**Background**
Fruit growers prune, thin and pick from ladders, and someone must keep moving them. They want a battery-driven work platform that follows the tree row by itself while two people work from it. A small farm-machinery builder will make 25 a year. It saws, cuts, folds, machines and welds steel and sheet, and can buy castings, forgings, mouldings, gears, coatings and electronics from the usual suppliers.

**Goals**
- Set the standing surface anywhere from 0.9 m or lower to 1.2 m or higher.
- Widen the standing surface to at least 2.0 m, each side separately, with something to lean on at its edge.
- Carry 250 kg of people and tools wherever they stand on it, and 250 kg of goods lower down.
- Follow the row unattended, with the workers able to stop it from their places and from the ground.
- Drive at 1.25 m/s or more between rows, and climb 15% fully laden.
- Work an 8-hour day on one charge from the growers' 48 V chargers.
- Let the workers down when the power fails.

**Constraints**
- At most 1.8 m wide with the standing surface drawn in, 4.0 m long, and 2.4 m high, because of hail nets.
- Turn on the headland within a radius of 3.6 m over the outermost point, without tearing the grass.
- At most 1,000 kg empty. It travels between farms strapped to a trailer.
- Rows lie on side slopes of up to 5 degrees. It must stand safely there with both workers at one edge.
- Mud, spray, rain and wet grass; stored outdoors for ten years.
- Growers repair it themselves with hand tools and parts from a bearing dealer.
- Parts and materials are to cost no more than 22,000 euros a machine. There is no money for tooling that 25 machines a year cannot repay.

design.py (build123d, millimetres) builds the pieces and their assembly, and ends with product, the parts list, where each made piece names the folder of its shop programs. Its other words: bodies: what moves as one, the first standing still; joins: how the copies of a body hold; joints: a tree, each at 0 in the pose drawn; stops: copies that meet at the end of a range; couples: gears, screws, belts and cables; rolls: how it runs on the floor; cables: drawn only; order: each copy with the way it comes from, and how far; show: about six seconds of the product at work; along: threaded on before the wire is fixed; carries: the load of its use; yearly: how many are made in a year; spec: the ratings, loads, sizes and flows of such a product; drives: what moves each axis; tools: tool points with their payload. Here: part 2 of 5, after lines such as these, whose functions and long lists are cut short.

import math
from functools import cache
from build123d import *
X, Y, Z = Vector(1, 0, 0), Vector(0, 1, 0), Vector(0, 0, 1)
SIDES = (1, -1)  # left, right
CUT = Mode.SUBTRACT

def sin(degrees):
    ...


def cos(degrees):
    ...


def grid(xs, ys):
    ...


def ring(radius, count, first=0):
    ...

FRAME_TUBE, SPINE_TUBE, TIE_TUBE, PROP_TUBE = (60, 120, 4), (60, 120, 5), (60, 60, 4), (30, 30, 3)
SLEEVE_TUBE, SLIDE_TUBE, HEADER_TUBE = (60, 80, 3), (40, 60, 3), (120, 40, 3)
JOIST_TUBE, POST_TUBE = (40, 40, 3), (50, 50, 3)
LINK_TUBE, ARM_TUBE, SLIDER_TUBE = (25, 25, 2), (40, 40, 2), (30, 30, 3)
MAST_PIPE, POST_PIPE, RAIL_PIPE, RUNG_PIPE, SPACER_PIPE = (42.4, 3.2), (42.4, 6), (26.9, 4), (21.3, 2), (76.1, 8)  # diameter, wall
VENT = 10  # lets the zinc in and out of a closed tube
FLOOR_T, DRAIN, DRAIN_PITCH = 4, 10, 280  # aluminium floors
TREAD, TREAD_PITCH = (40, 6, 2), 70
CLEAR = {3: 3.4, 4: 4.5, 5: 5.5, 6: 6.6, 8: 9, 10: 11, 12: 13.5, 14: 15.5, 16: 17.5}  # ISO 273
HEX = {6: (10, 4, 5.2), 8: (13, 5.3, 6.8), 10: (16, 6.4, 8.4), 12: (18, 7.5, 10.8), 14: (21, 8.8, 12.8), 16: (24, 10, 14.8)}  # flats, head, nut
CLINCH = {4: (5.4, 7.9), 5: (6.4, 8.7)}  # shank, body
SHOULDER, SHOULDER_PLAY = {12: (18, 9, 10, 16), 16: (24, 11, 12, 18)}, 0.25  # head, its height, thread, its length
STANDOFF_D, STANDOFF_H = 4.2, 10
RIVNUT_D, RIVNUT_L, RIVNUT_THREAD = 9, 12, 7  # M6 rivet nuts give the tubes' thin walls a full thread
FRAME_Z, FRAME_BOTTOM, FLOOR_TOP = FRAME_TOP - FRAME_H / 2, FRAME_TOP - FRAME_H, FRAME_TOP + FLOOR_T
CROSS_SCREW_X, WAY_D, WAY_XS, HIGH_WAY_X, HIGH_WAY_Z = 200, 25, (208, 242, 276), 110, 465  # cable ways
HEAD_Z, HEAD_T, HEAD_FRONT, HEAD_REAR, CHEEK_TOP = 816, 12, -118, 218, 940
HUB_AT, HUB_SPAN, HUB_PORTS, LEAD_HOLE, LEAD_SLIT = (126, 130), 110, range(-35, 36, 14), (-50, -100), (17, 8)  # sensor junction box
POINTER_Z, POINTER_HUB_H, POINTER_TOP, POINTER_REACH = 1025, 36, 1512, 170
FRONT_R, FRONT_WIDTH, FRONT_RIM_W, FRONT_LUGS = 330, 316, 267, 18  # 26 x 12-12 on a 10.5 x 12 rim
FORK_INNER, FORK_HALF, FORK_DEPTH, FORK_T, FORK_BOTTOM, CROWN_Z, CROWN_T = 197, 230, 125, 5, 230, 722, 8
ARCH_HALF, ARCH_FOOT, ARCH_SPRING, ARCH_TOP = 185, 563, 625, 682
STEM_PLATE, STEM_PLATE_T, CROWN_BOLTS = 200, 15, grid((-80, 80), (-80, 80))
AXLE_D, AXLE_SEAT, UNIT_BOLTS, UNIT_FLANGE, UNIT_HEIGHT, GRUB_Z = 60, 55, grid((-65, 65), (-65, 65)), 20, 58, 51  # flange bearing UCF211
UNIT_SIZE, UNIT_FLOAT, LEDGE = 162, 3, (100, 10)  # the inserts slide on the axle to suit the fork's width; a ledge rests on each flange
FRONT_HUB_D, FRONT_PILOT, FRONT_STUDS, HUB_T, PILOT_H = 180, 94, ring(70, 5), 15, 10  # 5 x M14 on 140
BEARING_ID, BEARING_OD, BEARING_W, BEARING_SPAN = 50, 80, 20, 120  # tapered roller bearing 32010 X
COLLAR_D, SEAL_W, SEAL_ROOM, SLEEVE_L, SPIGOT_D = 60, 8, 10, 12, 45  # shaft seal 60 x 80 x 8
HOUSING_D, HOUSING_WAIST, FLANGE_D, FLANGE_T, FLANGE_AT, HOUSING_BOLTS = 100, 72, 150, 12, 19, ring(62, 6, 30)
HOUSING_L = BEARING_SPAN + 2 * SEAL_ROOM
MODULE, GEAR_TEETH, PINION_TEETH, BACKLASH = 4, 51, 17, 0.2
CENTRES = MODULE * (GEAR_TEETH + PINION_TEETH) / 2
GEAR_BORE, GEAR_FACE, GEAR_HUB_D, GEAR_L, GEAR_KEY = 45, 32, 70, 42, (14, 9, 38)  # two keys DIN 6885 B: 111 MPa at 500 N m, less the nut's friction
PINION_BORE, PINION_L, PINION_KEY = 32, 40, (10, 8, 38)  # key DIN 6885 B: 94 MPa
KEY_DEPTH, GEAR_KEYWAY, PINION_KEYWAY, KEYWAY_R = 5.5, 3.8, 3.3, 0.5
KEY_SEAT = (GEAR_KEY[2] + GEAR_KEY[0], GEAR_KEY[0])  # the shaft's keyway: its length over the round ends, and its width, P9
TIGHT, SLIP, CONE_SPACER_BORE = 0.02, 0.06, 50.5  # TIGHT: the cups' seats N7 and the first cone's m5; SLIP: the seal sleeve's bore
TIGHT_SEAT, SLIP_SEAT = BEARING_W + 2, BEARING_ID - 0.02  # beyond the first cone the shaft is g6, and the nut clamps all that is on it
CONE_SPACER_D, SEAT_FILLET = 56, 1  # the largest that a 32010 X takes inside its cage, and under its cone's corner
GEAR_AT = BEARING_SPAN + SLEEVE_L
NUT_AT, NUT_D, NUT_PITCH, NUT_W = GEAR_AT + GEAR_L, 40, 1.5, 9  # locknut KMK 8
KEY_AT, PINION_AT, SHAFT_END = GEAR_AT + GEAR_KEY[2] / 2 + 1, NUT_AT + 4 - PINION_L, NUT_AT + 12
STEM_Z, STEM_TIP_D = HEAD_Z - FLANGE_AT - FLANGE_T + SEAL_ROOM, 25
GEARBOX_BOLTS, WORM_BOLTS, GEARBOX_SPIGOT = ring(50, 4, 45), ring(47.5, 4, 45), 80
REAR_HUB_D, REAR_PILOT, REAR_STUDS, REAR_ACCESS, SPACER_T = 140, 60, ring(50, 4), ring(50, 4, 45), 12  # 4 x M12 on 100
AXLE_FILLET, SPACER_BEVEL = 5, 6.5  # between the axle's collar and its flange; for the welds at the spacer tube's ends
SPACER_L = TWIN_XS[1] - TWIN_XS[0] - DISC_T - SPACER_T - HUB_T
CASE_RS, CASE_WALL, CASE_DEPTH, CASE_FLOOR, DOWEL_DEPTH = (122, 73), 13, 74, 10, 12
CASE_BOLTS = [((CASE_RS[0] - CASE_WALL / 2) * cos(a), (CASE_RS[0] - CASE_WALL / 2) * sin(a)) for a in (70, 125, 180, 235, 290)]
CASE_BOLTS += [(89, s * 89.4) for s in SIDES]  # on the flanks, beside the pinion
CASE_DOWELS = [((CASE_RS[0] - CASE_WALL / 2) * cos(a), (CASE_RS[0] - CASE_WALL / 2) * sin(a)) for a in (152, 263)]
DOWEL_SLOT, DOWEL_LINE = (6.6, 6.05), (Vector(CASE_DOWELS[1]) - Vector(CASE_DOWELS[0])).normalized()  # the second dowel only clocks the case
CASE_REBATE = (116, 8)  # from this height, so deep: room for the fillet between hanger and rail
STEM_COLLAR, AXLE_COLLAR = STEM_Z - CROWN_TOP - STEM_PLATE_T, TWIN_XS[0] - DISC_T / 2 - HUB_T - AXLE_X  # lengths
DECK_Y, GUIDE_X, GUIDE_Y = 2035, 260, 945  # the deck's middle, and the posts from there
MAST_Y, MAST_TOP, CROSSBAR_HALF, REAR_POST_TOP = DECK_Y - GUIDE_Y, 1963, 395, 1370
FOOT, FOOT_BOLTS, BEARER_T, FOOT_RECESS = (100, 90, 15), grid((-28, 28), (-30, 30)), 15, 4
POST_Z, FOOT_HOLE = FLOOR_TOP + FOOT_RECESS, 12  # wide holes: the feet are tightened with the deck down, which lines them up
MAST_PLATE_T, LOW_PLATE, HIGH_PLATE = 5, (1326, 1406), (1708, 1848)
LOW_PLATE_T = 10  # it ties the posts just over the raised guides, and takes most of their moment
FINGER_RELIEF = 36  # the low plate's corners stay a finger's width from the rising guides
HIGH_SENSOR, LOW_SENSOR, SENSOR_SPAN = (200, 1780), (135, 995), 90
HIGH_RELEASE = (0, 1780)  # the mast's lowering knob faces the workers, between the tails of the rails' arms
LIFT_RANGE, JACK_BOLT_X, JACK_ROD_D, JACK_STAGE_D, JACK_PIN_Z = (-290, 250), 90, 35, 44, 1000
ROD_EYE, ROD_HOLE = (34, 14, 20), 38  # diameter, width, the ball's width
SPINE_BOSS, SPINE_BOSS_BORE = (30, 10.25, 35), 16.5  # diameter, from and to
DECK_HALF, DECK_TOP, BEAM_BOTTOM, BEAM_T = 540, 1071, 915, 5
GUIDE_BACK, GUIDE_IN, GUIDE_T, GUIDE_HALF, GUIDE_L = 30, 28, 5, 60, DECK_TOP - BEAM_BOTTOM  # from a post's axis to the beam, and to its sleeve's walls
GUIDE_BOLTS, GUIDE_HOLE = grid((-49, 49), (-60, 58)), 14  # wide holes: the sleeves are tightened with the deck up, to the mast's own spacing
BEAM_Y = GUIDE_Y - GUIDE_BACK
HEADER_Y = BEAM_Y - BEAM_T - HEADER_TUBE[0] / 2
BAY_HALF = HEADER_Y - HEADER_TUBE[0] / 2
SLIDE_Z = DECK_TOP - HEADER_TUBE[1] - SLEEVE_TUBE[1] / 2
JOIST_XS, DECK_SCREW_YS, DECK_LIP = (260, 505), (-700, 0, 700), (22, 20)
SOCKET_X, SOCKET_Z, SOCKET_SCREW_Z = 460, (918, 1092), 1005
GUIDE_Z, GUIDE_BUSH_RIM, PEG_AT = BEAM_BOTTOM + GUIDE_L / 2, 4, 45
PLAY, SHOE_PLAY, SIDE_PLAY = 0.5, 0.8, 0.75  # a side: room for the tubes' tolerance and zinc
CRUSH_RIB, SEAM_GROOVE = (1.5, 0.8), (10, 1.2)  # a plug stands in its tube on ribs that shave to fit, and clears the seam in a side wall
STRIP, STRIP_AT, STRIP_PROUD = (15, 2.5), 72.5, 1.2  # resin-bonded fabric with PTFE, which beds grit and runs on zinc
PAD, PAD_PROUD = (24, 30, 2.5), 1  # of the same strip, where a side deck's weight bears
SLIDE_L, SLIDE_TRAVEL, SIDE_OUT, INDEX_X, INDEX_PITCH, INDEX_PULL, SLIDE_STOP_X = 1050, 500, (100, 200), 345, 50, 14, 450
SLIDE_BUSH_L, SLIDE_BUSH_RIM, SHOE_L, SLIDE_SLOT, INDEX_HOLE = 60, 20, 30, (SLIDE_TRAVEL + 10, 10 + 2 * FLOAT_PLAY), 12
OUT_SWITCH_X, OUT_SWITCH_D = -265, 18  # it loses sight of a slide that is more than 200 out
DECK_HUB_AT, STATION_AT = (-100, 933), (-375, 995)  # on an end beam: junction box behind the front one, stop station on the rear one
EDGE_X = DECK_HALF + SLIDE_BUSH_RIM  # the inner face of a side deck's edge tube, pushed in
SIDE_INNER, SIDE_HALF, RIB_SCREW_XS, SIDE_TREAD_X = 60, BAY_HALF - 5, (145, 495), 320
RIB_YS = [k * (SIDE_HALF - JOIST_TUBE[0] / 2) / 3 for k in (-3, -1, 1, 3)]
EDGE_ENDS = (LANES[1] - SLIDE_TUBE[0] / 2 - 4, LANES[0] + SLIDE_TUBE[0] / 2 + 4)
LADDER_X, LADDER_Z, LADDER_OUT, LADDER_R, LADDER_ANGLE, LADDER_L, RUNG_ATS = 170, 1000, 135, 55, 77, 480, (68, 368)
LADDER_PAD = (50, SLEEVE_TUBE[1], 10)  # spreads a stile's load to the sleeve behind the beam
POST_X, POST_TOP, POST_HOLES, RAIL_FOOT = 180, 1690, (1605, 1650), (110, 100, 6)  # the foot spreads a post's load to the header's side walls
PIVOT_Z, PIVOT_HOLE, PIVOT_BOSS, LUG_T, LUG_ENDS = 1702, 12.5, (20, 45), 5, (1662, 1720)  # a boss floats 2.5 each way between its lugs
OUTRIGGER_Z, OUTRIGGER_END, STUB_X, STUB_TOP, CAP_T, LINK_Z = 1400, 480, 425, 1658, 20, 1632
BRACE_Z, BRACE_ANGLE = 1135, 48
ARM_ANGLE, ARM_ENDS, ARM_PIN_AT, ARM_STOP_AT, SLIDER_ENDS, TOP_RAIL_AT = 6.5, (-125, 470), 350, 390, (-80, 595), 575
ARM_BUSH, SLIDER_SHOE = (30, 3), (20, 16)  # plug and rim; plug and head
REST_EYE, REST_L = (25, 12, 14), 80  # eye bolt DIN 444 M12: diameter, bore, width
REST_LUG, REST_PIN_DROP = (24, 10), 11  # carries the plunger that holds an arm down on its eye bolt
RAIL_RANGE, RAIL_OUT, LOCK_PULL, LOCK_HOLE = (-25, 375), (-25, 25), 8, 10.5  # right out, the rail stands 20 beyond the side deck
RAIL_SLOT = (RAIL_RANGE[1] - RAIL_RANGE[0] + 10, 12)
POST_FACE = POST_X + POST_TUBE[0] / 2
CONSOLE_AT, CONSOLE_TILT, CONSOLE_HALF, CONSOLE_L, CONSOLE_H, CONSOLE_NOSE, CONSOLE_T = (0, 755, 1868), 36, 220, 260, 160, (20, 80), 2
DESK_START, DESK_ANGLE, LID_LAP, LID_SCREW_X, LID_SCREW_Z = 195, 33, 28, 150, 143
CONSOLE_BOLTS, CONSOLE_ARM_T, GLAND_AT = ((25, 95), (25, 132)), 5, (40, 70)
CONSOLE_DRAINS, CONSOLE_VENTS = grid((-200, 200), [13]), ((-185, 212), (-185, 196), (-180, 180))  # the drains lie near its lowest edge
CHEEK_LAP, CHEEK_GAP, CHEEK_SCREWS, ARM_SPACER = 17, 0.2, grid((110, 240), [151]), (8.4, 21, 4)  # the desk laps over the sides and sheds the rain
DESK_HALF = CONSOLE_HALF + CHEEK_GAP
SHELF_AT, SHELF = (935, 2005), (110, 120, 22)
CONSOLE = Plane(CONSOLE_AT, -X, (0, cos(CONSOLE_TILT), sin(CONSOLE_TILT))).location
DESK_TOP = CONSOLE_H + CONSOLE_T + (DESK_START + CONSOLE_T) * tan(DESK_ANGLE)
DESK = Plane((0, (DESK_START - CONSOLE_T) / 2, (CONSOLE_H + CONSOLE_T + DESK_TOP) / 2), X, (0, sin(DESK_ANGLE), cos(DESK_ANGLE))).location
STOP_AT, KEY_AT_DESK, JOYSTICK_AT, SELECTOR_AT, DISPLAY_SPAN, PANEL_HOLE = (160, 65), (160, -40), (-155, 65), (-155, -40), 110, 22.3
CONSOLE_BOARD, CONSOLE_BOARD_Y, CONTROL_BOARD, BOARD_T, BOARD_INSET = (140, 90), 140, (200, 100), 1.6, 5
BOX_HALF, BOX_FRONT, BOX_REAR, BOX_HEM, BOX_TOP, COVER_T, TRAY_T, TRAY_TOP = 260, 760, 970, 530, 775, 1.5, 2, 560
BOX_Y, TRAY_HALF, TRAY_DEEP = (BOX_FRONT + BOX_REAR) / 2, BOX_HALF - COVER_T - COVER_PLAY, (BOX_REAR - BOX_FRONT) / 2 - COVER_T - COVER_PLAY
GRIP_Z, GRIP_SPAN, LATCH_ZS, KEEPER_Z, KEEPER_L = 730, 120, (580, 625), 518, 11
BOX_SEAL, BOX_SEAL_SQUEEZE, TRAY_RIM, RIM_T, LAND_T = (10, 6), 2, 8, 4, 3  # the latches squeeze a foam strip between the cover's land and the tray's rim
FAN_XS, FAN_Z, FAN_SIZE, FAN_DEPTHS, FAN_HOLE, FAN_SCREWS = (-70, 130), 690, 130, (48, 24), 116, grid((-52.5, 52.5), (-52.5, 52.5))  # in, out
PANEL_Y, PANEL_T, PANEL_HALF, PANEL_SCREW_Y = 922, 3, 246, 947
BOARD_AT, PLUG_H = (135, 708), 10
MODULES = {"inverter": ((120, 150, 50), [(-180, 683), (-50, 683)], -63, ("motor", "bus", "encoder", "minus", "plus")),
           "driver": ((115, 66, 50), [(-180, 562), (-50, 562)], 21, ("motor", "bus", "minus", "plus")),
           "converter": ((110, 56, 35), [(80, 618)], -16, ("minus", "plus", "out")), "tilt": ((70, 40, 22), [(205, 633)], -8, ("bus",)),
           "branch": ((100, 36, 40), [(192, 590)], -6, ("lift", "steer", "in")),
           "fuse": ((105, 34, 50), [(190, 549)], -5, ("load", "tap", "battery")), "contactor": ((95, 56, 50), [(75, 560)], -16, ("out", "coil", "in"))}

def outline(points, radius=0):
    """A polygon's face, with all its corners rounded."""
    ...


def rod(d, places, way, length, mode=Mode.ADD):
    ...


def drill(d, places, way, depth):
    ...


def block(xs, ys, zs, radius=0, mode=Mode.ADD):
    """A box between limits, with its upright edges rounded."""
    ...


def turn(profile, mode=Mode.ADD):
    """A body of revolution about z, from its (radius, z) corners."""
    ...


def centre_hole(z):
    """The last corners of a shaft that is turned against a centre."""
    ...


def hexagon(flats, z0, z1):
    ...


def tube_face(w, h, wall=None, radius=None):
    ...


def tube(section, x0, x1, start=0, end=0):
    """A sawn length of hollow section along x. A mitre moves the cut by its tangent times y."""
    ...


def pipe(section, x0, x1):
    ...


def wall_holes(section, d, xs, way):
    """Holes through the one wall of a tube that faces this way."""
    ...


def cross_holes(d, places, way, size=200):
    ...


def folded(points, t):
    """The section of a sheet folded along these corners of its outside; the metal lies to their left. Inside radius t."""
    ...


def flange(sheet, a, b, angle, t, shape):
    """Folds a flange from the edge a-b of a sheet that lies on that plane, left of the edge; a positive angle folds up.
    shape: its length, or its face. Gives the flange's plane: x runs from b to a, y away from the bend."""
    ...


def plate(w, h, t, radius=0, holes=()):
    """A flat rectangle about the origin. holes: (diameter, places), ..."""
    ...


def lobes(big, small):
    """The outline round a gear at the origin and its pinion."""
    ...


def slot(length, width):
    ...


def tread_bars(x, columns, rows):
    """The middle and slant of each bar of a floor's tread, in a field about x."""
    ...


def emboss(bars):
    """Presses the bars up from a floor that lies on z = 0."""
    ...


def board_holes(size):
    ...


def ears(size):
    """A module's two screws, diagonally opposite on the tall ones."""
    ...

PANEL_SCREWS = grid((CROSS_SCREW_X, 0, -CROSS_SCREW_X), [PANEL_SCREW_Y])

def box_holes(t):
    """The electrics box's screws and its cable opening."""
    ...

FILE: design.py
# ================================================================ fork and front axle
def make_fork_leg():
    """The axle is at the origin, y points up; three edges are folded outward."""
    t, half = FORK_T, FORK_DEPTH - 2 * FORK_T
    low, top, lip = FORK_BOTTOM + 2 * t - FRONT_R, CROWN_Z - FRONT_R, FORK_HALF - FORK_INNER - 2 * t
    with BuildPart() as leg:
        block((-half, half), (low, top), (0, t))
        flange(Plane.XY, (half, low + t), (half, top), 90, t, lip)
        flange(Plane.XY, (-half, top), (-half, low + t), 90, t, lip)
        flange(Plane.XY, (t - half, low), (half - t, low), 90, t, lip)
        drill(CLEAR[16], UNIT_BOLTS, Z, t)
    return leg.part


def make_fork_ledge():
    long, side = LEDGE
    with BuildPart() as ledge:
        block((-long / 2, long / 2), (-side / 2, side / 2), (-side / 2, side / 2))
    return ledge.part


def make_fork_arch():
    with BuildPart() as arch:
        with BuildSketch() as sketch:
            with BuildLine():
                Polyline((-ARCH_HALF, ARCH_SPRING), (-ARCH_HALF, ARCH_FOOT), (-FORK_HALF, ARCH_FOOT), (-FORK_HALF, CROWN_Z),
                         (FORK_HALF, CROWN_Z), (FORK_HALF, ARCH_FOOT), (ARCH_HALF, ARCH_FOOT), (ARCH_HALF, ARCH_SPRING))
                ThreePointArc((ARCH_HALF, ARCH_SPRING), (0, ARCH_TOP), (-ARCH_HALF, ARCH_SPRING))
            make_face()
            fillet(sketch.vertices().filter_by(lambda v: abs(v.Y - ARCH_SPRING) < 1), 50)
            with Locations(*[(s * (FORK_INNER - 10), CROWN_Z - 13) for s in SIDES]):
                Circle(VENT / 2, mode=CUT)
        extrude(amount=FORK_T)
    return arch.part


def make_fork_crown():
    with BuildPart() as crown:
        plate(2 * FORK_HALF, 2 * (FORK_DEPTH + FORK_T), CROWN_T, 3, [(CLEAR[12], CROWN_BOLTS), (70, [(0, 0)])])
    return crown.part


def make_stem_plate():
    with BuildPart() as stem:
        plate(STEM_PLATE, STEM_PLATE, STEM_PLATE_T, 8, [(CLEAR[12], CROWN_BOLTS), (SPIGOT_D, [(0, 0)])])
    return stem.part


def make_front_axle():
    end, shoulder, seat, r = FORK_INNER - 4, FORK_INNER - UNIT_HEIGHT - UNIT_FLOAT, AXLE_SEAT / 2 - 0.02, AXLE_D / 2 - 0.1
    half = [(r, shoulder), (seat, shoulder), (seat, end - 1), (seat - 1, end)]
    with BuildPart() as axle:
        turn([(0, -end)] + [(x, -z) for x, z in half[::-1]] + half + centre_hole(end))
    return axle.part


def hub_corners(d, pilot):
    """The outside of a wheel's flange. The wheel's disc lies on z = 0, over the pilot."""
    r, p = d / 2, pilot / 2 - 0.15
    return [(r - 1, -HUB_T), (r, 1 - HUB_T), (r, -1), (r - 1, 0), (p, 0), (p, PILOT_H - 1), (p - 1, PILOT_H)]


def wheel_hub(d, pilot, bore):
    b = bore / 2
    turn([(b + 1, -HUB_T), *hub_corners(d, pilot), (b, PILOT_H), (b, 1 - HUB_T)])


def make_front_hub():
    with BuildPart() as hub:
        wheel_hub(FRONT_HUB_D, FRONT_PILOT, AXLE_D)
        drill(14, FRONT_STUDS, -Z, HUB_T)
    return hub.part


# ================================================================ spindles, gears, rear drive
def spindle_shaft(foot, collar, tip):
    """Foot and collar below z = 0; above it the bearing seats, the gear's keyed seat, the locknut's thread and what follows."""
    seat, gear, thread, step, relief = (BEARING_ID + TIGHT) / 2, GEAR_BORE / 2 - 0.01, NUT_D / 2, GEAR_AT - 2, NUT_AT - 3
    slip = SLIP_SEAT / 2
    turn([*[(r, -collar - depth) for r, depth in foot], (COLLAR_D / 2, -collar),
          (COLLAR_D / 2, -1), (COLLAR_D / 2 - 0.5, 0), (seat, 0), (seat, TIGHT_SEAT), (slip, TIGHT_SEAT + 1), (slip, step - 1),
          (slip - 1, step), (gear, step), (gear, relief - 0.5), (gear - 0.5, relief),
          (thread - 1.2, relief), (thread - 1.2, relief + 3), (thread, relief + 3), (thread, SHAFT_END - 1.2), (thread - 1.2, SHAFT_END), *tip])
    fillet(edges().sort_by_distance((0, seat, 0))[0], SEAT_FILLET)
    for s in SIDES:
        extrude(Plane((s * (GEAR_BORE / 2 - KEY_DEPTH), 0, KEY_AT), Z, X) * slot(*KEY_SEAT), 10, s * X, mode=CUT)


def make_steering_stem():
    r, top = STEM_TIP_D / 2 - 0.02, POINTER_Z + POINTER_HUB_H - 6 - STEM_Z
    pilot, spigot = SPIGOT_D / 2 - 0.15, STEM_PLATE_T - 4
    with BuildPart() as stem:
        spindle_shaft([(0, spigot), (pilot - 1, spigot), (pilot, spigot - 1), (pilot, 0)], STEM_COLLAR,
                      [(r, SHAFT_END), (r, top - 1), (r - 1, top), *centre_hole(top)])
    return stem.part


def make_rear_axle():
    """In one piece with the inner twin's flange, for the overhung wheels bend it to and fro at every turn."""
    hub = hub_corners(REAR_HUB_D, REAR_PILOT) + [(0, PILOT_H)]
    with BuildPart() as axle:
        spindle_shaft([(r, HUB_T + z) for r, z in hub[::-1]], AXLE_COLLAR, centre_hole(SHAFT_END))
        fillet(axle.edges().sort_by_distance((0, COLLAR_D / 2, -AXLE_COLLAR))[0], AXLE_FILLET)
        drill(12, [(x, y, -AXLE_COLLAR) for x, y in REAR_STUDS], -Z, HUB_T)
    return axle.part


NIPPLE_AT = 75


def make_spindle_housing():
    r, seat, deep, rim, top = HOUSING_D / 2 - 0.04, (BEARING_OD - TIGHT) / 2, SEAL_ROOM + BEARING_W, FLANGE_D / 2, FLANGE_AT + FLANGE_T
    with BuildPart() as housing:
        turn([(seat + 1, 0), (r - 1, 0), (r, 1), (r, FLANGE_AT), (rim - 1, FLANGE_AT), (rim, FLANGE_AT + 1), (rim, top - 1), (rim - 1, top), (r, top),
              (r, HOUSING_L - 1), (r - 1, HOUSING_L), (seat + 1, HOUSING_L), (seat, HOUSING_L - 1), (seat, HOUSING_L - deep),
              (HOUSING_WAIST / 2, HOUSING_L - deep), (HOUSING_WAIST / 2, deep), (seat, deep), (seat, 1)])
        drill(CLEAR[10], [(x, y, FLANGE_AT) for x, y in HOUSING_BOLTS], Z, FLANGE_T)
        drill(6, [(0, 0, NIPPLE_AT)], -X, HOUSING_D)
    return housing.part


def make_seal_sleeve():
    r, bore = COLLAR_D / 2, (BEARING_ID + SLIP) / 2
    with BuildPart() as sleeve:
        turn([(bore + 0.5, 0), (r - 0.5, 0), (r, 1), (r, SLEEVE_L - 0.5), (r - 0.5, SLEEVE_L), (bore, SLEEVE_L), (bore, 0.5)])
    return sleeve.part


def make_bearing_spacer():
    """Faced to suit its own pair of bearings, it leaves them 0.05 of end float with the nut tight."""
    r, bore, long = CONE_SPACER_D / 2, CONE_SPACER_BORE / 2, BEARING_SPAN - 2 * BEARING_W
    with BuildPart() as spacer:
        turn([(bore + 0.5, 0), (r - 0.5, 0), (r, 0.5), (r, long - 0.5), (r - 0.5, long), (bore + 0.5, long), (bore, long - 0.5), (bore, 0.5)])
    return spacer.part


def gear_face(teeth):
    """Involute teeth of 20 degrees, the first one on +x."""
    pitch = MODULE * teeth / 2
    base, root, tip = pitch * cos(20), pitch - 1.25 * MODULE, pitch + MODULE

    def involute(r):
        pressure = math.acos(min(base / r, 1))
        return math.degrees(math.tan(pressure) - pressure)

    def flank(r):
        return 90 / teeth - math.degrees(BACKLASH / 2 / pitch) + involute(pitch) - involute(r)

    def spot(r, angle):
        return Vector(r * cos(angle), r * sin(angle))

    start = max(base, root + 0.5 * MODULE)
    involutes = [(r, flank(r)) for r in (start + (tip - start) * f for f in (0, 0.15, 0.4, 0.7, 1))]
    fillets = [(start - (start - root) * sin(a), flank(start) + math.degrees(0.36 * MODULE / root) * (1 - cos(a))) for a in (0, 30, 60, 90)]
    edges, foot = [], fillets[-1][1]
    for k in range(teeth):
        mid, after = 360 * k / teeth, 360 * (k + 1) / teeth
        edges += [Edge.make_spline([spot(r, mid + s * a) for r, a in curve]) for s in SIDES for curve in (involutes, fillets)]
        edges += [Edge.make_three_point_arc(spot(tip, mid - flank(tip)), spot(tip, mid), spot(tip, mid + flank(tip))),
                  Edge.make_line(spot(root, mid + foot), spot(root, after - foot))]
    return Face(Wire(edges))


def keyed_bore(d, key, length, reach):
    """reach: where the keyway starts and ends along x."""
    turn([(0, 0), (d / 2 + 0.5, 0), (d / 2, 0.5), (d / 2, length), (0, length)], CUT)
    block(reach, (-key[0] / 2, key[0] / 2), (0, length), KEYWAY_R, CUT)


GEAR_KEYWAYS = (-GEAR_BORE / 2 - GEAR_KEYWAY, GEAR_BORE / 2 + GEAR_KEYWAY)
PINION_KEYWAYS = (0, PINION_BORE / 2 + PINION_KEYWAY)


def make_gear():
    with BuildPart() as gear:
        extrude(Pos(0, 0, GEAR_L - GEAR_FACE) * gear_face(GEAR_TEETH), GEAR_FACE, Z)
        rod(GEAR_HUB_D, [(0, 0, 0)], Z, GEAR_L)
        keyed_bore(GEAR_BORE, GEAR_KEY, GEAR_L, GEAR_KEYWAYS)
    return gear.part


def make_pinion():
    with BuildPart() as pinion:
        extrude(gear_face(PINION_TEETH), PINION_L, Z)
        keyed_bore(PINION_BORE, PINION_KEY, PINION_L, PINION_KEYWAYS)
    return pinion.part


WASHER_T = 3


def make_pinion_washer():
    with BuildPart() as washer:
        rod(PINION_BORE + 12, [(0, 0)], Z, WASHER_T)
        drill(CLEAR[8], [(0, 0)], Z, WASHER_T)
    return washer.part


def make_gear_case():
    """Shuts a rear wheel's gears in against the hanger, which lies on z = 0, and carries the gearmotor."""
    with BuildPart() as case:
        extrude(lobes(*CASE_RS), CASE_DEPTH, Z)
        extrude(lobes(*[r - CASE_WALL for r in CASE_RS]), CASE_DEPTH - CASE_FLOOR, Z, mode=CUT)
        block((-CASE_RS[0], CASE_RS[0]), (CASE_REBATE[0], CASE_RS[0]), (0, CASE_REBATE[1]), mode=CUT)
        drill(GEARBOX_SPIGOT, [(CENTRES, 0)], Z, CASE_DEPTH)
        drill(CLEAR[8], [(CENTRES + x, y, CASE_DEPTH) for x, y in GEARBOX_BOLTS], -Z, CASE_FLOOR)
        drill(CLEAR[6], CASE_BOLTS, Z, CASE_DEPTH)
        drill(6, CASE_DOWELS[:1], Z, DOWEL_DEPTH)
        extrude(Plane(CASE_DOWELS[1], DOWEL_LINE, Z) * slot(*DOWEL_SLOT), DOWEL_DEPTH, Z, mode=CUT)
    return case.part


def make_rear_hub():
    with BuildPart() as hub:
        wheel_hub(REAR_HUB_D, REAR_PILOT, SPIGOT_D)
        drill(12, REAR_STUDS, -Z, HUB_T)
        drill(20, REAR_ACCESS, -Z, HUB_T)
    return hub.part


def make_spacer_flange():
    with BuildPart() as disc:
        rod(REAR_HUB_D, [(0, 0)], Z, SPACER_T)
        drill(REAR_PILOT, [(0, 0)], Z, SPACER_T)
        drill(CLEAR[12], REAR_STUDS, Z, SPACER_T)
    return disc.part


def make_spacer_tube():
    """Bevelled, and MAG welded through its wall at both ends. The beads stand 2 proud at most, clear of the screws' heads."""
    with BuildPart() as spacer:
        pipe(SPACER_PIPE, 0, SPACER_L)
        chamfer(spacer.edges().filter_by(GeomType.CIRCLE).group_by(SortBy.RADIUS)[-1], SPACER_BEVEL)
    return spacer.part


# ================================================================ guide posts and mast
def make_post_foot():
    with BuildPart() as foot:
        plate(*FOOT, 8, [(FOOT_HOLE, FOOT_BOLTS), (POST_PIPE[0] + 0.4, [(0, 0)])])
    return foot.part


def coped_end(section, onto):
    """How far short of the other pipe's axis a pipe is sawn before it is coped."""
    return math.ceil(math.sqrt((onto[0] / 2) ** 2 - (section[0] / 2 - section[1]) ** 2)) + 1


def make_mast_post():
    with BuildPart() as post:
        pipe(POST_PIPE, 0, MAST_TOP - POST_Z - coped_end(MAST_PIPE, MAST_PIPE))
        cross_holes(MAST_PIPE[0], [(MAST_TOP - POST_Z, 0, 0)], Z)
    return post.part


def make_rear_post():
    with BuildPart() as post:
        pipe(POST_PIPE, 0, REAR_POST_TOP - POST_Z)
    return post.part


def make_crossbar():
    with BuildPart() as bar:
        pipe(MAST_PIPE, -CROSSBAR_HALF, CROSSBAR_HALF)
        wall_holes(MAST_PIPE, 12, (-GUIDE_X, GUIDE_X), -Z)
    return bar.part


MAST_GAP = GUIDE_X - MAST_PIPE[0] / 2


def make_low_plate():
    with BuildPart() as low:
        block((-MAST_GAP, MAST_GAP), LOW_PLATE, (0, LOW_PLATE_T))
        chamfer(low.edges().filter_by(Axis.Z).group_by(Axis.Y)[0], FINGER_RELIEF)
    return low.part


def make_high_plate():
    with BuildPart() as high:
        block((-MAST_GAP, MAST_GAP), HIGH_PLATE, (0, MAST_PLATE_T))
        drill(4, [(HIGH_SENSOR[0], HIGH_SENSOR[1] + s * SENSOR_SPAN / 2) for s in SIDES], Z, MAST_PLATE_T)
        drill(PANEL_HOLE, [HIGH_RELEASE], Z, MAST_PLATE_T)
    return high.part


def make_console_arm():
    """In the console's own frame: from its side to the mast's crossbar."""
    bar = Plane(CONSOLE).to_local_coords(Vector(0, MAST_Y, MAST_TOP))
    eye, (y, z0), z1 = Vector(bar.Y, bar.Z), CONSOLE_BOLTS[0], CONSOLE_BOLTS[1][1]
    across = Z.cross((eye - Vector(y, z1)).normalized()) * 30
    with BuildPart() as arm:
        with BuildSketch(Plane.YZ):
            add(outline([(y + 20, z0 - 20), (y + 20, z1 + 22), eye - across, eye + across, (y - 28, z1 + 12), (y - 20, z0 - 20)]))
            with Locations(eye):
                Circle(32)
                Circle(MAST_PIPE[0] / 2 + 0.2, mode=CUT)
            with Locations(*CONSOLE_BOLTS):
                Circle(CLEAR[8] / 2, mode=CUT)
        extrude(amount=CONSOLE_ARM_T)
    return arm.part


# ================================================================ standing deck
GUIDE_NUTS = [(s * GUIDE_X + x, GUIDE_Z + z) for s in SIDES for x, z in GUIDE_BOLTS]


def make_end_beam():
    """The rear one, from the deck's middle."""
    with BuildPart() as beam:
        extrude(Plane.XZ.offset(-BEAM_Y) * outline([(-DECK_HALF, BEAM_BOTTOM), (DECK_HALF, BEAM_BOTTOM),
                                                    (DECK_HALF, DECK_TOP + 4), (-DECK_HALF, DECK_TOP + 4)], 4), BEAM_T, -Y)
        drill(CLEAR[16], [(INDEX_X, BEAM_Y, SLIDE_Z)], -Y, BEAM_T)
        drill(CLEAR[10], [(x, BEAM_Y, z) for x, z in GUIDE_NUTS], -Y, BEAM_T)
        drill(4, [(x, BEAM_Y, z + s * SENSOR_SPAN / 2) for x, z in ((-LOW_SENSOR[0], LOW_SENSOR[1]), STATION_AT) for s in SIDES], -Y, BEAM_T)
        drill(5, [(DECK_HUB_AT[0] + s * HUB_SPAN / 2, BEAM_Y, DECK_HUB_AT[1]) for s in SIDES], -Y, BEAM_T)
    return beam.part


def make_header():
    """The guides' upper nuts stand in holes in its outer wall."""
    middle = DECK_TOP - HEADER_TUBE[1] / 2
    with BuildPart() as header:
        tube(HEADER_TUBE, -DECK_HALF, DECK_HALF)
        wall_holes(HEADER_TUBE, 22, [x for x, z in GUIDE_NUTS if z == middle], Y)
    return header.part


def make_slide_sleeve():
    with BuildPart() as sleeve:
        tube(SLEEVE_TUBE, -DECK_HALF, DECK_HALF)
        wall_holes(SLEEVE_TUBE, 6, [DECK_HALF - PEG_AT], -Z)
        wall_holes(SLEEVE_TUBE, CLEAR[10], [SLIDE_STOP_X], -Z)
        wall_holes(SLEEVE_TUBE, OUT_SWITCH_D, [OUT_SWITCH_X], -Z)
        wall_holes(SLEEVE_TUBE, CLEAR[10], [INDEX_X], Y)
    return sleeve.part


def make_spine():
    with BuildPart() as spine:
        tube(SPINE_TUBE, -BAY_HALF, BAY_HALF)
        wall_holes(SPINE_TUBE, ROD_HOLE, [0], -Z)
        wall_holes(SPINE_TUBE, 16, (30 - BAY_HALF, BAY_HALF - 30), -Z)
        cross_holes(SPINE_BOSS[0], [(0, 0, JACK_PIN_Z - DECK_TOP + SPINE_TUBE[1] / 2)], Y)
    return spine.part


def make_spine_boss():
    """Two of them carry the rod's pin, close beside its eye."""
    d, start, end = SPINE_BOSS
    with BuildPart() as boss:
        rod(d, [(start, 0, 0)], X, end - start)
        drill(SPINE_BOSS_BORE, [(start, 0, 0)], X, end - start)
    return boss.part


def make_joist():
    with BuildPart() as joist:
        tube(JOIST_TUBE, -BAY_HALF, BAY_HALF)
        wall_holes(JOIST_TUBE, RIVNUT_D, DECK_SCREW_YS, Z)
        wall_holes(JOIST_TUBE, VENT, (20 - BAY_HALF, BAY_HALF - 20), -Z)
    return joist.part


DECK_SCREWS = grid([s * x for s in SIDES for x in JOIST_XS], DECK_SCREW_YS)
DRAIN_YS = [(k - 2.5) * DRAIN_PITCH for k in range(6)]
DECK_TREAD, DECK_DRAINS = (0, 15, 22), grid([(k - 1.5) * DRAIN_PITCH for k in range(4)], DRAIN_YS)  # the tread's middle, columns and rows


def make_deck_floor(formed=True):
    half, (out, down) = DECK_HALF - 4, DECK_LIP
    with BuildPart() as floor:
        section = folded([(half + out, FLOOR_T - down), (half, FLOOR_T), (-half, FLOOR_T), (-half - out, FLOOR_T - down)], FLOOR_T)
        extrude(Plane.XZ * section, BAY_HALF - 2, Y, both=True)
        drill(CLEAR[6], DECK_SCREWS, Z, FLOOR_T)
        drill(DRAIN, DECK_DRAINS, Z, FLOOR_T)
        if formed:
            emboss(tread_bars(*DECK_TREAD))
    return floor.part


def make_guide_sleeve():
    """A hat section about the post's axis, bolted to the end beam behind it."""
    side, back = GUIDE_IN + GUIDE_T, GUIDE_T - GUIDE_BACK
    half = [(GUIDE_HALF, back), (side, back), (side, side)]
    with BuildPart() as sleeve:
        extrude(folded(half + [(-x, y) for x, y in half[::-1]], GUIDE_T), GUIDE_L / 2, Z, both=True)
        drill(GUIDE_HOLE, [(x, back, z) for x, z in GUIDE_BOLTS], -Y, GUIDE_T)
    return sleeve.part


def ribbed_plug(section, length):
    """Stands in a tube from x = 0 inward, on two crush ribs a side."""
    (w, h, wall), (wide, high) = section, CRUSH_RIB
    w, h = w - 2 * wall, h - 2 * wall
    extrude(tube_face(w - 2 * high, h - 2 * high, radius=wall), length, X)
    for s in SIDES:
        y, z = s * (w / 2 - 2 * wall), s * (h / 2 - 2 * wall)
        block((0, length - 3), (y - wide / 2, y + wide / 2), (-h / 2, h / 2))
        block((0, length - 3), (-w / 2, w / 2), (z - wide / 2, z + wide / 2))
    seam_grooves(w / 2 - high, (0, length))


def seam_grooves(half, xs):
    wide, deep = SEAM_GROOVE
    for s in SIDES:
        block(xs, sorted((s * (half - deep), s * (half + 1))), (-wide / 2, wide / 2), mode=CUT)


def pad_pocket(x, face):
    """For a pad whose running face lies at this height."""
    long, wide, thick = PAD
    block((x - long / 2 - 0.1, x + long / 2 + 0.1), (-wide / 2 - 0.1, wide / 2 + 0.1), (face - thick, face), mode=CUT)


GUIDE_BORE = POST_PIPE[0] + 2 * PLAY
BUSH_PAD, SHOE_PAD = (PAD[0] / 2 + 2, -SLIDE_TUBE[1] / 2 - PLAY), (-SHOE_L / 2, SLEEVE_TUBE[1] / 2 - SLEEVE_TUBE[2] - SHOE_PLAY)  # x, running face


def make_guide_bush():
    """One half of a guide's lining. Its rims hold it in the sleeve, and their lips scrape the post."""
    side, end, lip = GUIDE_IN - 0.1, GUIDE_L / 2 + GUIDE_BUSH_RIM, STRIP_AT + STRIP[0] / 2 + 0.1
    bore, groove, scraper = (GUIDE_BORE / 2 + a for a in (STRIP_PROUD, STRIP[1], 0.4))
    half = [(bore, lip - STRIP[0] - 0.2), (groove, lip - STRIP[0] - 0.2), (groove, lip), (scraper, lip), (scraper, end), (0, end)]
    with BuildPart() as bush:
        for out, zs in ((side, (-end, end)), (side + GUIDE_T, (GUIDE_L / 2 + 0.2, end)), (side + GUIDE_T, (-end, -GUIDE_L / 2 - 0.2))):
            with BuildSketch(Plane.XY.offset(zs[0])) as sketch:
                Polygon((0.2, -GUIDE_BACK), (out, -GUIDE_BACK), (out, out), (0.2, out), align=None)
                fillet(sketch.vertices().sort_by_distance((out, out, 0))[0], out - GUIDE_IN + GUIDE_T + 0.5)
            extrude(amount=zs[1] - zs[0])
        turn([(r, -z) for r, z in half[::-1]] + half, CUT)
    return bush.part

def make_slide_bush(play):
    """Fills a sleeve's mouth, with a rim outside. A screw pegs it there, loaded in shear only."""
    (w, h, wall), low = SLEEVE_TUBE, BUSH_PAD[1] - PAD_PROUD
    with BuildPart() as bush:
        ribbed_plug(SLEEVE_TUBE, SLIDE_BUSH_L)
        extrude(tube_face(w - 1, h - 1, radius=2 * wall), SLIDE_BUSH_RIM, -X)
        extrude(Pos(0, 0, -PAD_PROUD / 2) * tube_face(SLIDE_TUBE[0] + 2 * play, -2 * low - PAD_PROUD, radius=4), SLIDE_BUSH_L, X, both=True, mode=CUT)
        pad_pocket(*BUSH_PAD)
        drill(6.2, [(PEG_AT, 0, 0)], -Z, h)
    return bush.part


def make_slide_shoe(play):
    """A plug in a slide's inner end; its head runs in the sleeve, and the deck's weight presses its pad up."""
    (w, h, _), half = SLIDE_TUBE, SLEEVE_TUBE[0] / 2 - SLEEVE_TUBE[2] - play
    with BuildPart() as shoe:
        ribbed_plug(SLIDE_TUBE, SHOE_L)
        extrude(Pos(0, 0, -PAD_PROUD / 2) * tube_face(2 * half, 2 * SHOE_PAD[1] - PAD_PROUD, radius=SLEEVE_TUBE[2] + 1), SHOE_L, -X)
        seam_grooves(half, (-SHOE_L, 0))
        pad_pocket(*SHOE_PAD)
        extrude(tube_face(w - 18, h - 18, radius=5), SHOE_L, X, both=True, mode=CUT)
        drill(6.2, [(SHOE_L / 2, 0, 0)], Z, h)
    return shoe.part


def make_socket():
    with BuildPart() as socket:
        tube(POST_TUBE, 0, SOCKET_Z[1] - SOCKET_Z[0])
        wall_holes(POST_TUBE, CLEAR[10], [SOCKET_SCREW_Z - SOCKET_Z[0]], Z)
    return socket.part


def make_slide_tube():
    """From the side deck's edge tube inward. The slot's ends are the stops."""
    with BuildPart() as slide:
        tube(SLIDE_TUBE, -SLIDE_L, 0)
        wall_holes(SLIDE_TUBE, 6, [SHOE_L / 2 - SLIDE_L], Z)
        wall_holes(SLIDE_TUBE, INDEX_HOLE, [INDEX_X - EDGE_X - out for out in range(0, SLIDE_TRAVEL + 1, INDEX_PITCH)], Y)
        extrude(Pos(SLIDE_STOP_X - EDGE_X - SLIDE_TRAVEL / 2, 0, 0) * slot(*SLIDE_SLOT), SLIDE_TUBE[1], -Z, mode=CUT)
    return slide.part


def make_edge_tube():
    with BuildPart() as edge:
        tube(SLIDE_TUBE, *EDGE_ENDS)
        wall_holes(SLIDE_TUBE, 12, (EDGE_ENDS[0] + 22, EDGE_ENDS[1] - 22), -Z)
    return edge.part


def make_edge_cap():
    with BuildPart() as cap:
        plate(SLIDE_TUBE[0] - 2, SLIDE_TUBE[1] - 2, SLIDE_TUBE[2], 5)
    return cap.part


def make_side_rib():
    start = SIDE_INNER + JOIST_TUBE[0]
    with BuildPart() as rib:
        tube(JOIST_TUBE, start, EDGE_X)
        wall_holes(JOIST_TUBE, RIVNUT_D, RIB_SCREW_XS, Z)
        wall_holes(JOIST_TUBE, VENT, (start + 20, EDGE_X - 20), -Z)
    return rib.part


def make_inner_tube():
    with BuildPart() as inner:
        tube(JOIST_TUBE, -SIDE_HALF, SIDE_HALF)
    return inner.part


SIDE_SCREWS = grid(RIB_SCREW_XS, RIB_YS)
SIDE_TREAD, SIDE_DRAINS = (SIDE_TREAD_X, 7, 22), grid([SIDE_TREAD_X + s * 1.5 * TREAD_PITCH for s in SIDES], DRAIN_YS)


def make_side_floor(formed=True):
    with BuildPart() as floor:
        block((SIDE_INNER, EDGE_X + 8), (-SIDE_HALF, SIDE_HALF), (0, FLOOR_T))
        drill(CLEAR[6], SIDE_SCREWS, Z, FLOOR_T)
        drill(DRAIN, SIDE_DRAINS, Z, FLOOR_T)
        if formed:
            emboss(tread_bars(*SIDE_TREAD))
    return floor.part


LADDER_DOWN = Vector(0, cos(LADDER_ANGLE), -sin(LADDER_ANGLE))
LADDER_KNEE = Vector(0, LADDER_OUT + LADDER_R * sin(LADDER_ANGLE), -LADDER_R * (1 - cos(LADDER_ANGLE)))
LADDER_VENT = (6, 22)  # diameter and place; across the stile, where bending strains it least


def make_ladder_stile():
    with BuildPart() as stile:
        with BuildLine() as path:
            Line((0, 0, 0), (0, LADDER_OUT, 0))
            TangentArc((0, LADDER_OUT, 0), LADDER_KNEE, tangent=Y)
            Line(LADDER_KNEE, LADDER_KNEE + LADDER_DOWN * LADDER_L)
        with BuildSketch(Plane.XZ):
            Circle(RAIL_PIPE[0] / 2)
            Circle(RAIL_PIPE[0] / 2 - RAIL_PIPE[1], mode=CUT)
        sweep(path=path.line)
        cross_holes(LADDER_VENT[0], [(0, LADDER_VENT[1], 0)], X)
    return stile.part


def make_ladder_pad():
    with BuildPart() as pad:
        plate(*LADDER_PAD, 5, [(RAIL_PIPE[0] + 0.3, [(0, LADDER_Z - SLIDE_Z)])])
    return pad.part


def make_ladder_rung():
    end = LADDER_X - coped_end(RUNG_PIPE, RAIL_PIPE) + 2
    with BuildPart() as rung:
        pipe(RUNG_PIPE, -end, end)
        cross_holes(RAIL_PIPE[0], [(-LADDER_X, 0, 0), (LADDER_X, 0, 0)], Z)
        wall_holes(RUNG_PIPE, VENT, (25 - end, end - 25), Z)
    return rung.part


# ================================================================ guard rails
def make_rail_foot():
    with BuildPart() as foot:
        plate(*RAIL_FOOT, 8)
    return foot.part


def make_rail_post():
    low = DECK_TOP + RAIL_FOOT[2]
    with BuildPart() as post:
        tube(POST_TUBE, 0, POST_TOP - low)
        cross_holes(VENT, [(z - low, 0, 0) for z in POST_HOLES], Z)
        wall_holes(POST_TUBE, VENT, [18], Y)
    return post.part


def make_pivot_lug():
    half = POST_TUBE[0] / 2 - 2 * POST_TUBE[2]
    with BuildPart() as lug:
        with BuildSketch() as sketch:
            add(outline([(x, z - PIVOT_Z) for x, z in ((-half, LUG_ENDS[0]), (half, LUG_ENDS[0]), (half, LUG_ENDS[1]), (-half, LUG_ENDS[1]))]))
            fillet(sketch.vertices().group_by(Axis.Y)[-1], 15)
            Circle(PIVOT_HOLE / 2, mode=CUT)
        extrude(amount=LUG_T)
    return lug.part


def make_pivot_boss():
    d, long = PIVOT_BOSS
    with BuildPart() as boss:
        pipe((d, (d - PIVOT_HOLE) / 2), -long / 2, long / 2)
    return boss.part


def make_rest_lug():
    size, t = REST_LUG
    with BuildPart() as lug:
        block((-size / 2, size / 2), (REST_PIN_DROP - size, REST_PIN_DROP), (0, t))
        drill(12, [(0, 0)], Z, t)
    return lug.part


def make_outrigger():
    with BuildPart() as arm:
        tube(JOIST_TUBE, POST_FACE, OUTRIGGER_END)
        cross_holes(VENT, [(OUTRIGGER_END - 25, 0, 0)], Y)
        wall_holes(JOIST_TUBE, VENT, [POST_FACE + 20], -Z)
        wall_holes(JOIST_TUBE, 16, [STUB_X], Z)
    return arm.part


def make_brace():
    length = (OUTRIGGER_Z - JOIST_TUBE[1] / 2 - BRACE_Z) / sin(BRACE_ANGLE)
    with BuildPart() as brace:
        tube(JOIST_TUBE, 0, length, BRACE_ANGLE, BRACE_ANGLE - 90)
        wall_holes(JOIST_TUBE, VENT, (5, length - 8), -Y)
    return brace.part


def make_stub_post():
    length = STUB_TOP - OUTRIGGER_Z - JOIST_TUBE[1] / 2
    with BuildPart() as stub:
        tube(JOIST_TUBE, 0, length)
        cross_holes(VENT, [(105, 0, 0)], Z)
    return stub.part


def make_stub_cap():
    with BuildPart() as cap:
        plate(*JOIST_TUBE[:2], CAP_T, 6, [(12, [(0, 0)])])
    return cap.part


def make_rail_link():
    end = STUB_X - JOIST_TUBE[0] / 2
    with BuildPart() as link:
        tube(LINK_TUBE, POST_FACE, end)
        wall_holes(LINK_TUBE, VENT, (POST_FACE + 20, end - 20), -Z)
    return link.part


def make_rail_arm():
    with BuildPart() as arm:
        tube(ARM_TUBE, *ARM_ENDS)
        cross_holes(VENT, [(0, 0, 0)], Y)
        cross_holes(LOCK_HOLE, [(ARM_PIN_AT, 0, 0)], Y)
        wall_holes(ARM_TUBE, CLEAR[10], [ARM_STOP_AT], -Z)
    return arm.part


def make_rail_slider():
    """The lock pin takes one of the cross holes. The ends of the slot underneath are the stops."""
    with BuildPart() as slider:
        tube(SLIDER_TUBE, *SLIDER_ENDS)
        cross_holes(VENT, [(TOP_RAIL_AT, 0, 0)], Y)
        cross_holes(LOCK_HOLE, [(ARM_PIN_AT - out, 0, 0) for out in range(RAIL_RANGE[0], RAIL_RANGE[1] + 1, INDEX_PITCH)], Y)
        extrude(Pos(ARM_STOP_AT - sum(RAIL_RANGE) / 2, 0, 0) * slot(*RAIL_SLOT), SLIDER_TUBE[1], -Z, mode=CUT)
    return slider.part


def make_top_rail():
    half = HEADER_Y - SLIDER_TUBE[0] / 2
    with BuildPart() as rail:
        pipe(RAIL_PIPE, -half, half)
    return rail.part


# ================================================================ console
def console_corners(top):
    return [(0, top), (0, 0), (CONSOLE_L - CONSOLE_NOSE[0], 0), (CONSOLE_L, CONSOLE_NOSE[1]), (CONSOLE_L, top)]


def make_console_shell():
    t = CONSOLE_T
    with BuildPart() as shell:
        extrude(Plane.YZ * folded(console_corners(CONSOLE_H - 2 * t), t), CONSOLE_HALF - t, X, both=True)
        drill(CLINCH[5][0], [(s * LID_SCREW_X, -1, LID_SCREW_Z) for s in SIDES], Y, CONSOLE_L + 2)
        drill(16.2, [(GLAND_AT[0], 0, GLAND_AT[1])], Y, t)
        drill(4, [(x, 0, z) for x, z in CONSOLE_DRAINS], Y, t)
        drill(6, CONSOLE_VENTS, Z, t)
    return shell.part


def make_console_side():
    with BuildPart() as side:
        extrude(Plane.YZ * outline(console_corners(CONSOLE_H), 2 * CONSOLE_T), CONSOLE_T, X)
        drill(CLEAR[8], [(0, y, z) for y, z in CONSOLE_BOLTS], X, CONSOLE_T)
        drill(CLINCH[5][0], [(0, y, z) for y, z in CHEEK_SCREWS], X, CONSOLE_T)
    return side.part


def make_console_desk():
    t, top, hem = CONSOLE_T, CONSOLE_H + CONSOLE_T, CONSOLE_H - LID_LAP
    desk = Plane(DESK)
    with BuildPart() as lid:
        extrude(Plane.YZ * folded([(CONSOLE_L + t, hem), (CONSOLE_L + t, top), (DESK_START, top), (-t, DESK_TOP), (-t, hem)], t),
                DESK_HALF, X, both=True)
        drill(CLEAR[5], [(s * LID_SCREW_X, -t, LID_SCREW_Z) for s in SIDES], Y, CONSOLE_L + 2 * t)
        for d, places in ((PANEL_HOLE, (STOP_AT, KEY_AT_DESK, JOYSTICK_AT, SELECTOR_AT)),
                          (CLEAR[5], [(s * DISPLAY_SPAN / 2, 0) for s in SIDES]), (30, [(0, 0)])):
            drill(d, [desk.from_local_coords(p) for p in places], -desk.z_dir, t)
    return lid.part


def make_desk_cheek():
    t, low, top = CONSOLE_T, CONSOLE_H - CHEEK_LAP, CONSOLE_H + CONSOLE_T
    with BuildPart() as cheek:
        extrude(Plane.YZ * outline([(-t, low), (CONSOLE_L + t, low), (CONSOLE_L + t, top), (DESK_START, top), (-t, DESK_TOP)], 2), t, X)
        drill(CLEAR[5], [(0, y, z) for y, z in CHEEK_SCREWS], X, t)
    return cheek.part


def make_console_shelf():
    """A tray for shears and ties beside the desk."""
    (w, long, lip), t = SHELF, CONSOLE_T
    with BuildPart() as shelf:
        block((0, w), (-long / 2, long / 2), (0, t))
        flange(Plane.XY, (0, -long / 2), (w - t, -long / 2), 90, t, lip)
        flange(Plane.XY, (w, t - long / 2), (w, long / 2 - t), 90, t, lip)
        flange(Plane.XY, (w - t, long / 2), (0, long / 2), 90, t, lip)
    return shelf.part


def bare_board(size):
    plate(*size, BOARD_T, holes=[(3.2, board_holes(size))])


def make_console_board():
    with BuildPart() as board:
        bare_board(CONSOLE_BOARD)
    return board.part


# ================================================================ electrics box
def make_control_board():
    with BuildPart() as board:
        bare_board(CONTROL_BOARD)
    return board.part


TRAY_H = TRAY_TOP - FLOOR_TOP - RIM_T
TRAY_SECTION = [(-TRAY_HALF, TRAY_H), (-TRAY_HALF, 0), (TRAY_HALF, 0), (TRAY_HALF, TRAY_H)]


def make_box_tray():
    with BuildPart() as tray:
        extrude(Plane.XZ.offset(-BOX_Y) * folded(TRAY_SECTION, TRAY_T), TRAY_DEEP - TRAY_T, Y, both=True)
        box_holes(TRAY_T)
        cross_holes(CLINCH[4][0], [(0, BOX_Y, KEEPER_Z - FLOOR_TOP)], X, 4 * BOX_HALF)
    return tray.part


def make_tray_wall():
    with BuildPart() as wall:
        with BuildSketch(Plane.XZ) as sketch:
            Polygon(*TRAY_SECTION, align=None)
            fillet(sketch.vertices().group_by(Axis.Y)[0], 2 * TRAY_T)
        extrude(amount=TRAY_T, dir=Y)
    return wall.part


def make_tray_rim():
    """The unbroken land for the cover's seal."""
    with BuildPart() as rim:
        with BuildSketch():
            RectangleRounded(2 * TRAY_HALF, 2 * TRAY_DEEP, 1)
            RectangleRounded(2 * (TRAY_HALF - TRAY_RIM), 2 * (TRAY_DEEP - TRAY_RIM), 2, mode=CUT)
        extrude(amount=RIM_T)
    return rim.part


COVER_INSIDE = (2 * (BOX_HALF - COVER_T), BOX_REAR - BOX_FRONT - 2 * COVER_T)


def cover_frame(high):
    with BuildSketch(mode=Mode.PRIVATE) as sketch:
        Rectangle(*COVER_INSIDE)
        RectangleRounded(*[a - 2 * BOX_SEAL[0] for a in COVER_INSIDE], 2, mode=CUT)
    extrude(sketch.sketch, high, Z)


def make_cover_land():
    """Backs the seal, inside the cover."""
    with BuildPart() as land:
        cover_frame(LAND_T)
    return land.part


def make_box_panel():
    low, top, t = FLOOR_TOP + TRAY_T, BOX_TOP - COVER_T, PANEL_T
    with BuildPart() as panel:
        extrude(Plane.YZ * folded([(PANEL_Y - 25, top - t), (PANEL_Y, top - t), (PANEL_Y, low), (PANEL_SCREW_Y + 10, low)], t),
                PANEL_HALF, X, both=True)
        drill(CLEAR[6], [(x, y, low) for x, y in PANEL_SCREWS], Z, t)
        for kind, (size, places, *_) in MODULES.items():
            drill(CLEAR[5] if kind == "inverter" else CLINCH[5][0], [(x + dx, PANEL_Y, z + dz) for x, z in places for dx, dz in ears(size)], Y, t)
        drill(STANDOFF_D, [(BOARD_AT[0] + x, PANEL_Y, BOARD_AT[1] + z) for x, z in board_holes(CONTROL_BOARD)], Y, t)
    return panel.part


BOX_SECTION = [(BOX_HALF, BOX_HEM), (BOX_HALF, BOX_TOP), (-BOX_HALF, BOX_TOP), (-BOX_HALF, BOX_HEM)]


def make_box_cover():
    with BuildPart() as cover:
        extrude(Plane.XZ.offset(-BOX_Y) * folded(BOX_SECTION, COVER_T), BOX_REAR - BOX_Y - COVER_T, Y, both=True)
        cross_holes(CLEAR[6], [(0, BOX_Y + s * GRIP_SPAN / 2, GRIP_Z) for s in SIDES], X, 4 * BOX_HALF)
        cross_holes(CLINCH[4][0], [(0, BOX_Y, z) for z in LATCH_ZS], X, 4 * BOX_HALF)
    return cover.part


def make_box_wall():
    with BuildPart() as wall:
        extrude(Plane.XZ * outline(BOX_SECTION, 2 * COVER_T), COVER_T, Y)
    return wall.part


def make_box_rear_wall():
    with BuildPart() as wall:
        add(make_box_wall())
        drill(FAN_HOLE, [(x, 0, FAN_Z) for x in FAN_XS], Y, COVER_T)
        drill(CLEAR[4], [(x + dx, 0, FAN_Z + dz) for x in FAN_XS for dx, dz in FAN_SCREWS], Y, COVER_T)
    return wall.part


# ================================================================ bought: fasteners
def shank(d, length):
    turn([(0, 0), (0, -length), (d / 2 - 0.6, -length), (d / 2, 0.6 - length), (d / 2, 0)])


@cache
def make_hex_bolt(d, length):
    with BuildPart() as bolt:
        hexagon(HEX[d][0], 0, HEX[d][1])
        shank(d, length)
    return bolt.part


@cache
def make_cap_screw(d, length):
    head, key = {4: (7, 3), 5: (8.5, 4), 6: (10, 5), 8: (13, 6), 12: (18, 10)}[d]
    with BuildPart() as screw:
        rod(head, [(0, 0)], Z, d)
        extrude(outline(ring(key / 2 / cos(30), 6)).moved(Pos(0, 0, d)), 0.55 * d, -Z, mode=CUT)
        shank(d, length)
    return screw.part


@cache
def make_button_screw(d, length):
    head, high, key = {3: (5.7, 1.65, 2), 4: (7.6, 2.2, 2.5), 5: (9.5, 2.75, 3), 6: (10.5, 3.3, 4)}[d]
    with BuildPart() as screw:
        turn([(0, 0), (head / 2, 0), (head / 2, 0.15 * high), (0.42 * head, 0.6 * high), (0.26 * head, high), (0, high)])
        extrude(outline(ring(key / 2 / cos(30), 6)).moved(Pos(0, 0, high)), 0.6 * high, -Z, mode=CUT)
        shank(d, length)
    return screw.part


def make_shoulder_screw(d, length):
    """ISO 7379. The nut draws up against the shoulder, so the tube is not squeezed."""
    head, high, thread, long = SHOULDER[d]
    with BuildPart() as screw:
        rod(head, [(0, 0)], Z, high)
        extrude(outline(ring(d / 4 / cos(30), 6)).moved(Pos(0, 0, high)), 0.6 * high, -Z, mode=CUT)
        rod(d - 0.03, [(0, 0)], -Z, length + SHOULDER_PLAY)
        shank(thread, length + long)
    return screw.part


def make_set_screw(d, length):
    with BuildPart() as screw:
        shank(d, length)
        extrude(outline(ring(d / 4 / cos(30), 6)), length / 3, -Z, mode=CUT)
    return screw.part


@cache
def make_nut(d, flats, high, insert=0):
    with BuildPart() as nut:
        hexagon(flats, 0, high)
        if insert:
            turn([(0, high), (0.47 * flats, high), (0.4 * flats, high + insert), (0, high + insert)])
        drill(d, [(0, 0)], Z, high + insert)
    return nut.part


def make_lock_nut(d):
    return make_nut(d, HEX[d][0], HEX[d][2], 0.3 * d)


@cache
def make_clinch_nut(d):
    with BuildPart() as nut:
        turn([(d / 2, -0.9), (CLINCH[d][0] / 2, -0.9), (CLINCH[d][0] / 2, 0), (CLINCH[d][1] / 2, 0), (CLINCH[d][1] / 2, 2), (d / 2, 2)])
    return nut.part


@cache
def make_rivet_nut():
    """Its reduced head lies flush at z = 0. The bulge that setting raises behind the wall is left off"""
    r, plain = RIVNUT_D / 2, RIVNUT_THREAD - RIVNUT_L
    with BuildPart() as nut:
        turn([(3.4, 0), (r, 0), (r, -RIVNUT_L), (3, -RIVNUT_L), (3, plain), (3.4, plain)])
    return nut.part


@cache
def make_bush(bore, d, length):
    """Standoffs, washers, dowels and the latch's keeper."""
    with BuildPart() as bush:
        turn([(bore / 2, 0), (d / 2, 0), (d / 2, length), (bore / 2, length)])
    return bush.part


def make_weld_stud():
    with BuildPart() as stud:
        turn([(0, 0), (3.75, 0), (3.75, 0.8), (3, 0.8), (3, STANDOFF_H), (1.5, STANDOFF_H), (1.5, 2), (0, 2)])
    return stud.part


def make_shaft_nut():
    with BuildPart() as nut:
        turn([(NUT_D / 2, 0), (25, 0), (29, 2), (29, NUT_W), (NUT_D / 2, NUT_W)])
        with PolarLocations(29, 4):
            Box(5, 6, 3 * NUT_W, mode=CUT)
    return nut.part


def make_gear_key():
    wide, high, long = GEAR_KEY
    with BuildPart() as key:
        block((0, high), (-wide / 2, wide / 2), (-long / 2, long / 2), KEYWAY_R + 0.1)
    return key.part


def make_eye_bolt():
    """The eye's middle is the origin."""
    d, bore, wide = REST_EYE
    with BuildPart() as bolt:
        shank(12, REST_L)
        rod(d, [(0, -wide / 2, 0)], Y, wide)
        cross_holes(bore, [(0, 0, 0)], Y)
    return bolt.part


def make_nipple():
    with BuildPart() as nipple:
        turn([(0, -5.5), (3, -5.5), (3, 0), (2.4, 5), (3.2, 7.5), (2, 10), (0, 10)])
        hexagon(7, 0, 3)
    return nipple.part


def make_gland():
    with BuildPart() as gland:
        turn([(0, -8), (8, -8), (8, 0), (7.6, 5.5), (10.6, 5.5), (10.6, 20), (7.6, 25), (0, 25)])
        hexagon(19, 0, 3.5)
        cross_holes(9.5, [(0, 0, 0)], Z)
    return gland.part


def make_cable_bush(d, length):
    """Lines a hole from z = 0 down, with a rim on top."""
    r = d / 2
    with BuildPart() as bush:
        turn([(r - 1.5, -length), (r - 0.5, -length), (r, 1 - length), (r, 0), (r + 2.5, 0), (r + 2.5, 1.5), (r - 1.5, 1.5)])
    return bush.part


def make_head_grommet():
    """Its membrane closes round the row sensors' two leads, and keeps dirt and fingers from the gears."""
    with BuildPart() as grommet:
        add(make_cable_bush(WAY_D, HEAD_T + 1))
        rod(WAY_D - 2, [(0, 0)], Z, 1.5)
        extrude(slot(*LEAD_SLIT), 1.5, Z, mode=CUT)
    return grommet.part


def make_guide_strip():
    """Half a guide ring, bonded into its groove."""
    wide, thick = STRIP
    with BuildPart() as strip:
        turn([(GUIDE_BORE / 2 + r, z) for r, z in ((0, -wide / 2), (thick, -wide / 2), (thick, wide / 2), (0, wide / 2))])
        split(bisect_by=Plane.YZ.offset(0.5), keep=Keep.TOP)
    return strip.part


def make_slide_pad():
    """Its running face is z = 0."""
    long, wide, thick = PAD
    with BuildPart() as pad:
        block((-long / 2, long / 2), (-wide / 2, wide / 2), (-thick, 0))
    return pad.part


def make_arm_bush():
    """Lines an arm's mouth, from x = 0 inward."""
    (w, h, wall), (long, rim), bore = ARM_TUBE, ARM_BUSH, SLIDER_TUBE[0] + 2 * PLAY
    with BuildPart() as bush:
        extrude(tube_face(w - 2 * wall + 0.04, h - 2 * wall + 0.04, radius=wall + 1), long, X)
        extrude(tube_face(w, h, radius=2 * wall), rim, -X)
        extrude(tube_face(bore, bore, radius=4), long, X, both=True, mode=CUT)
    return bush.part
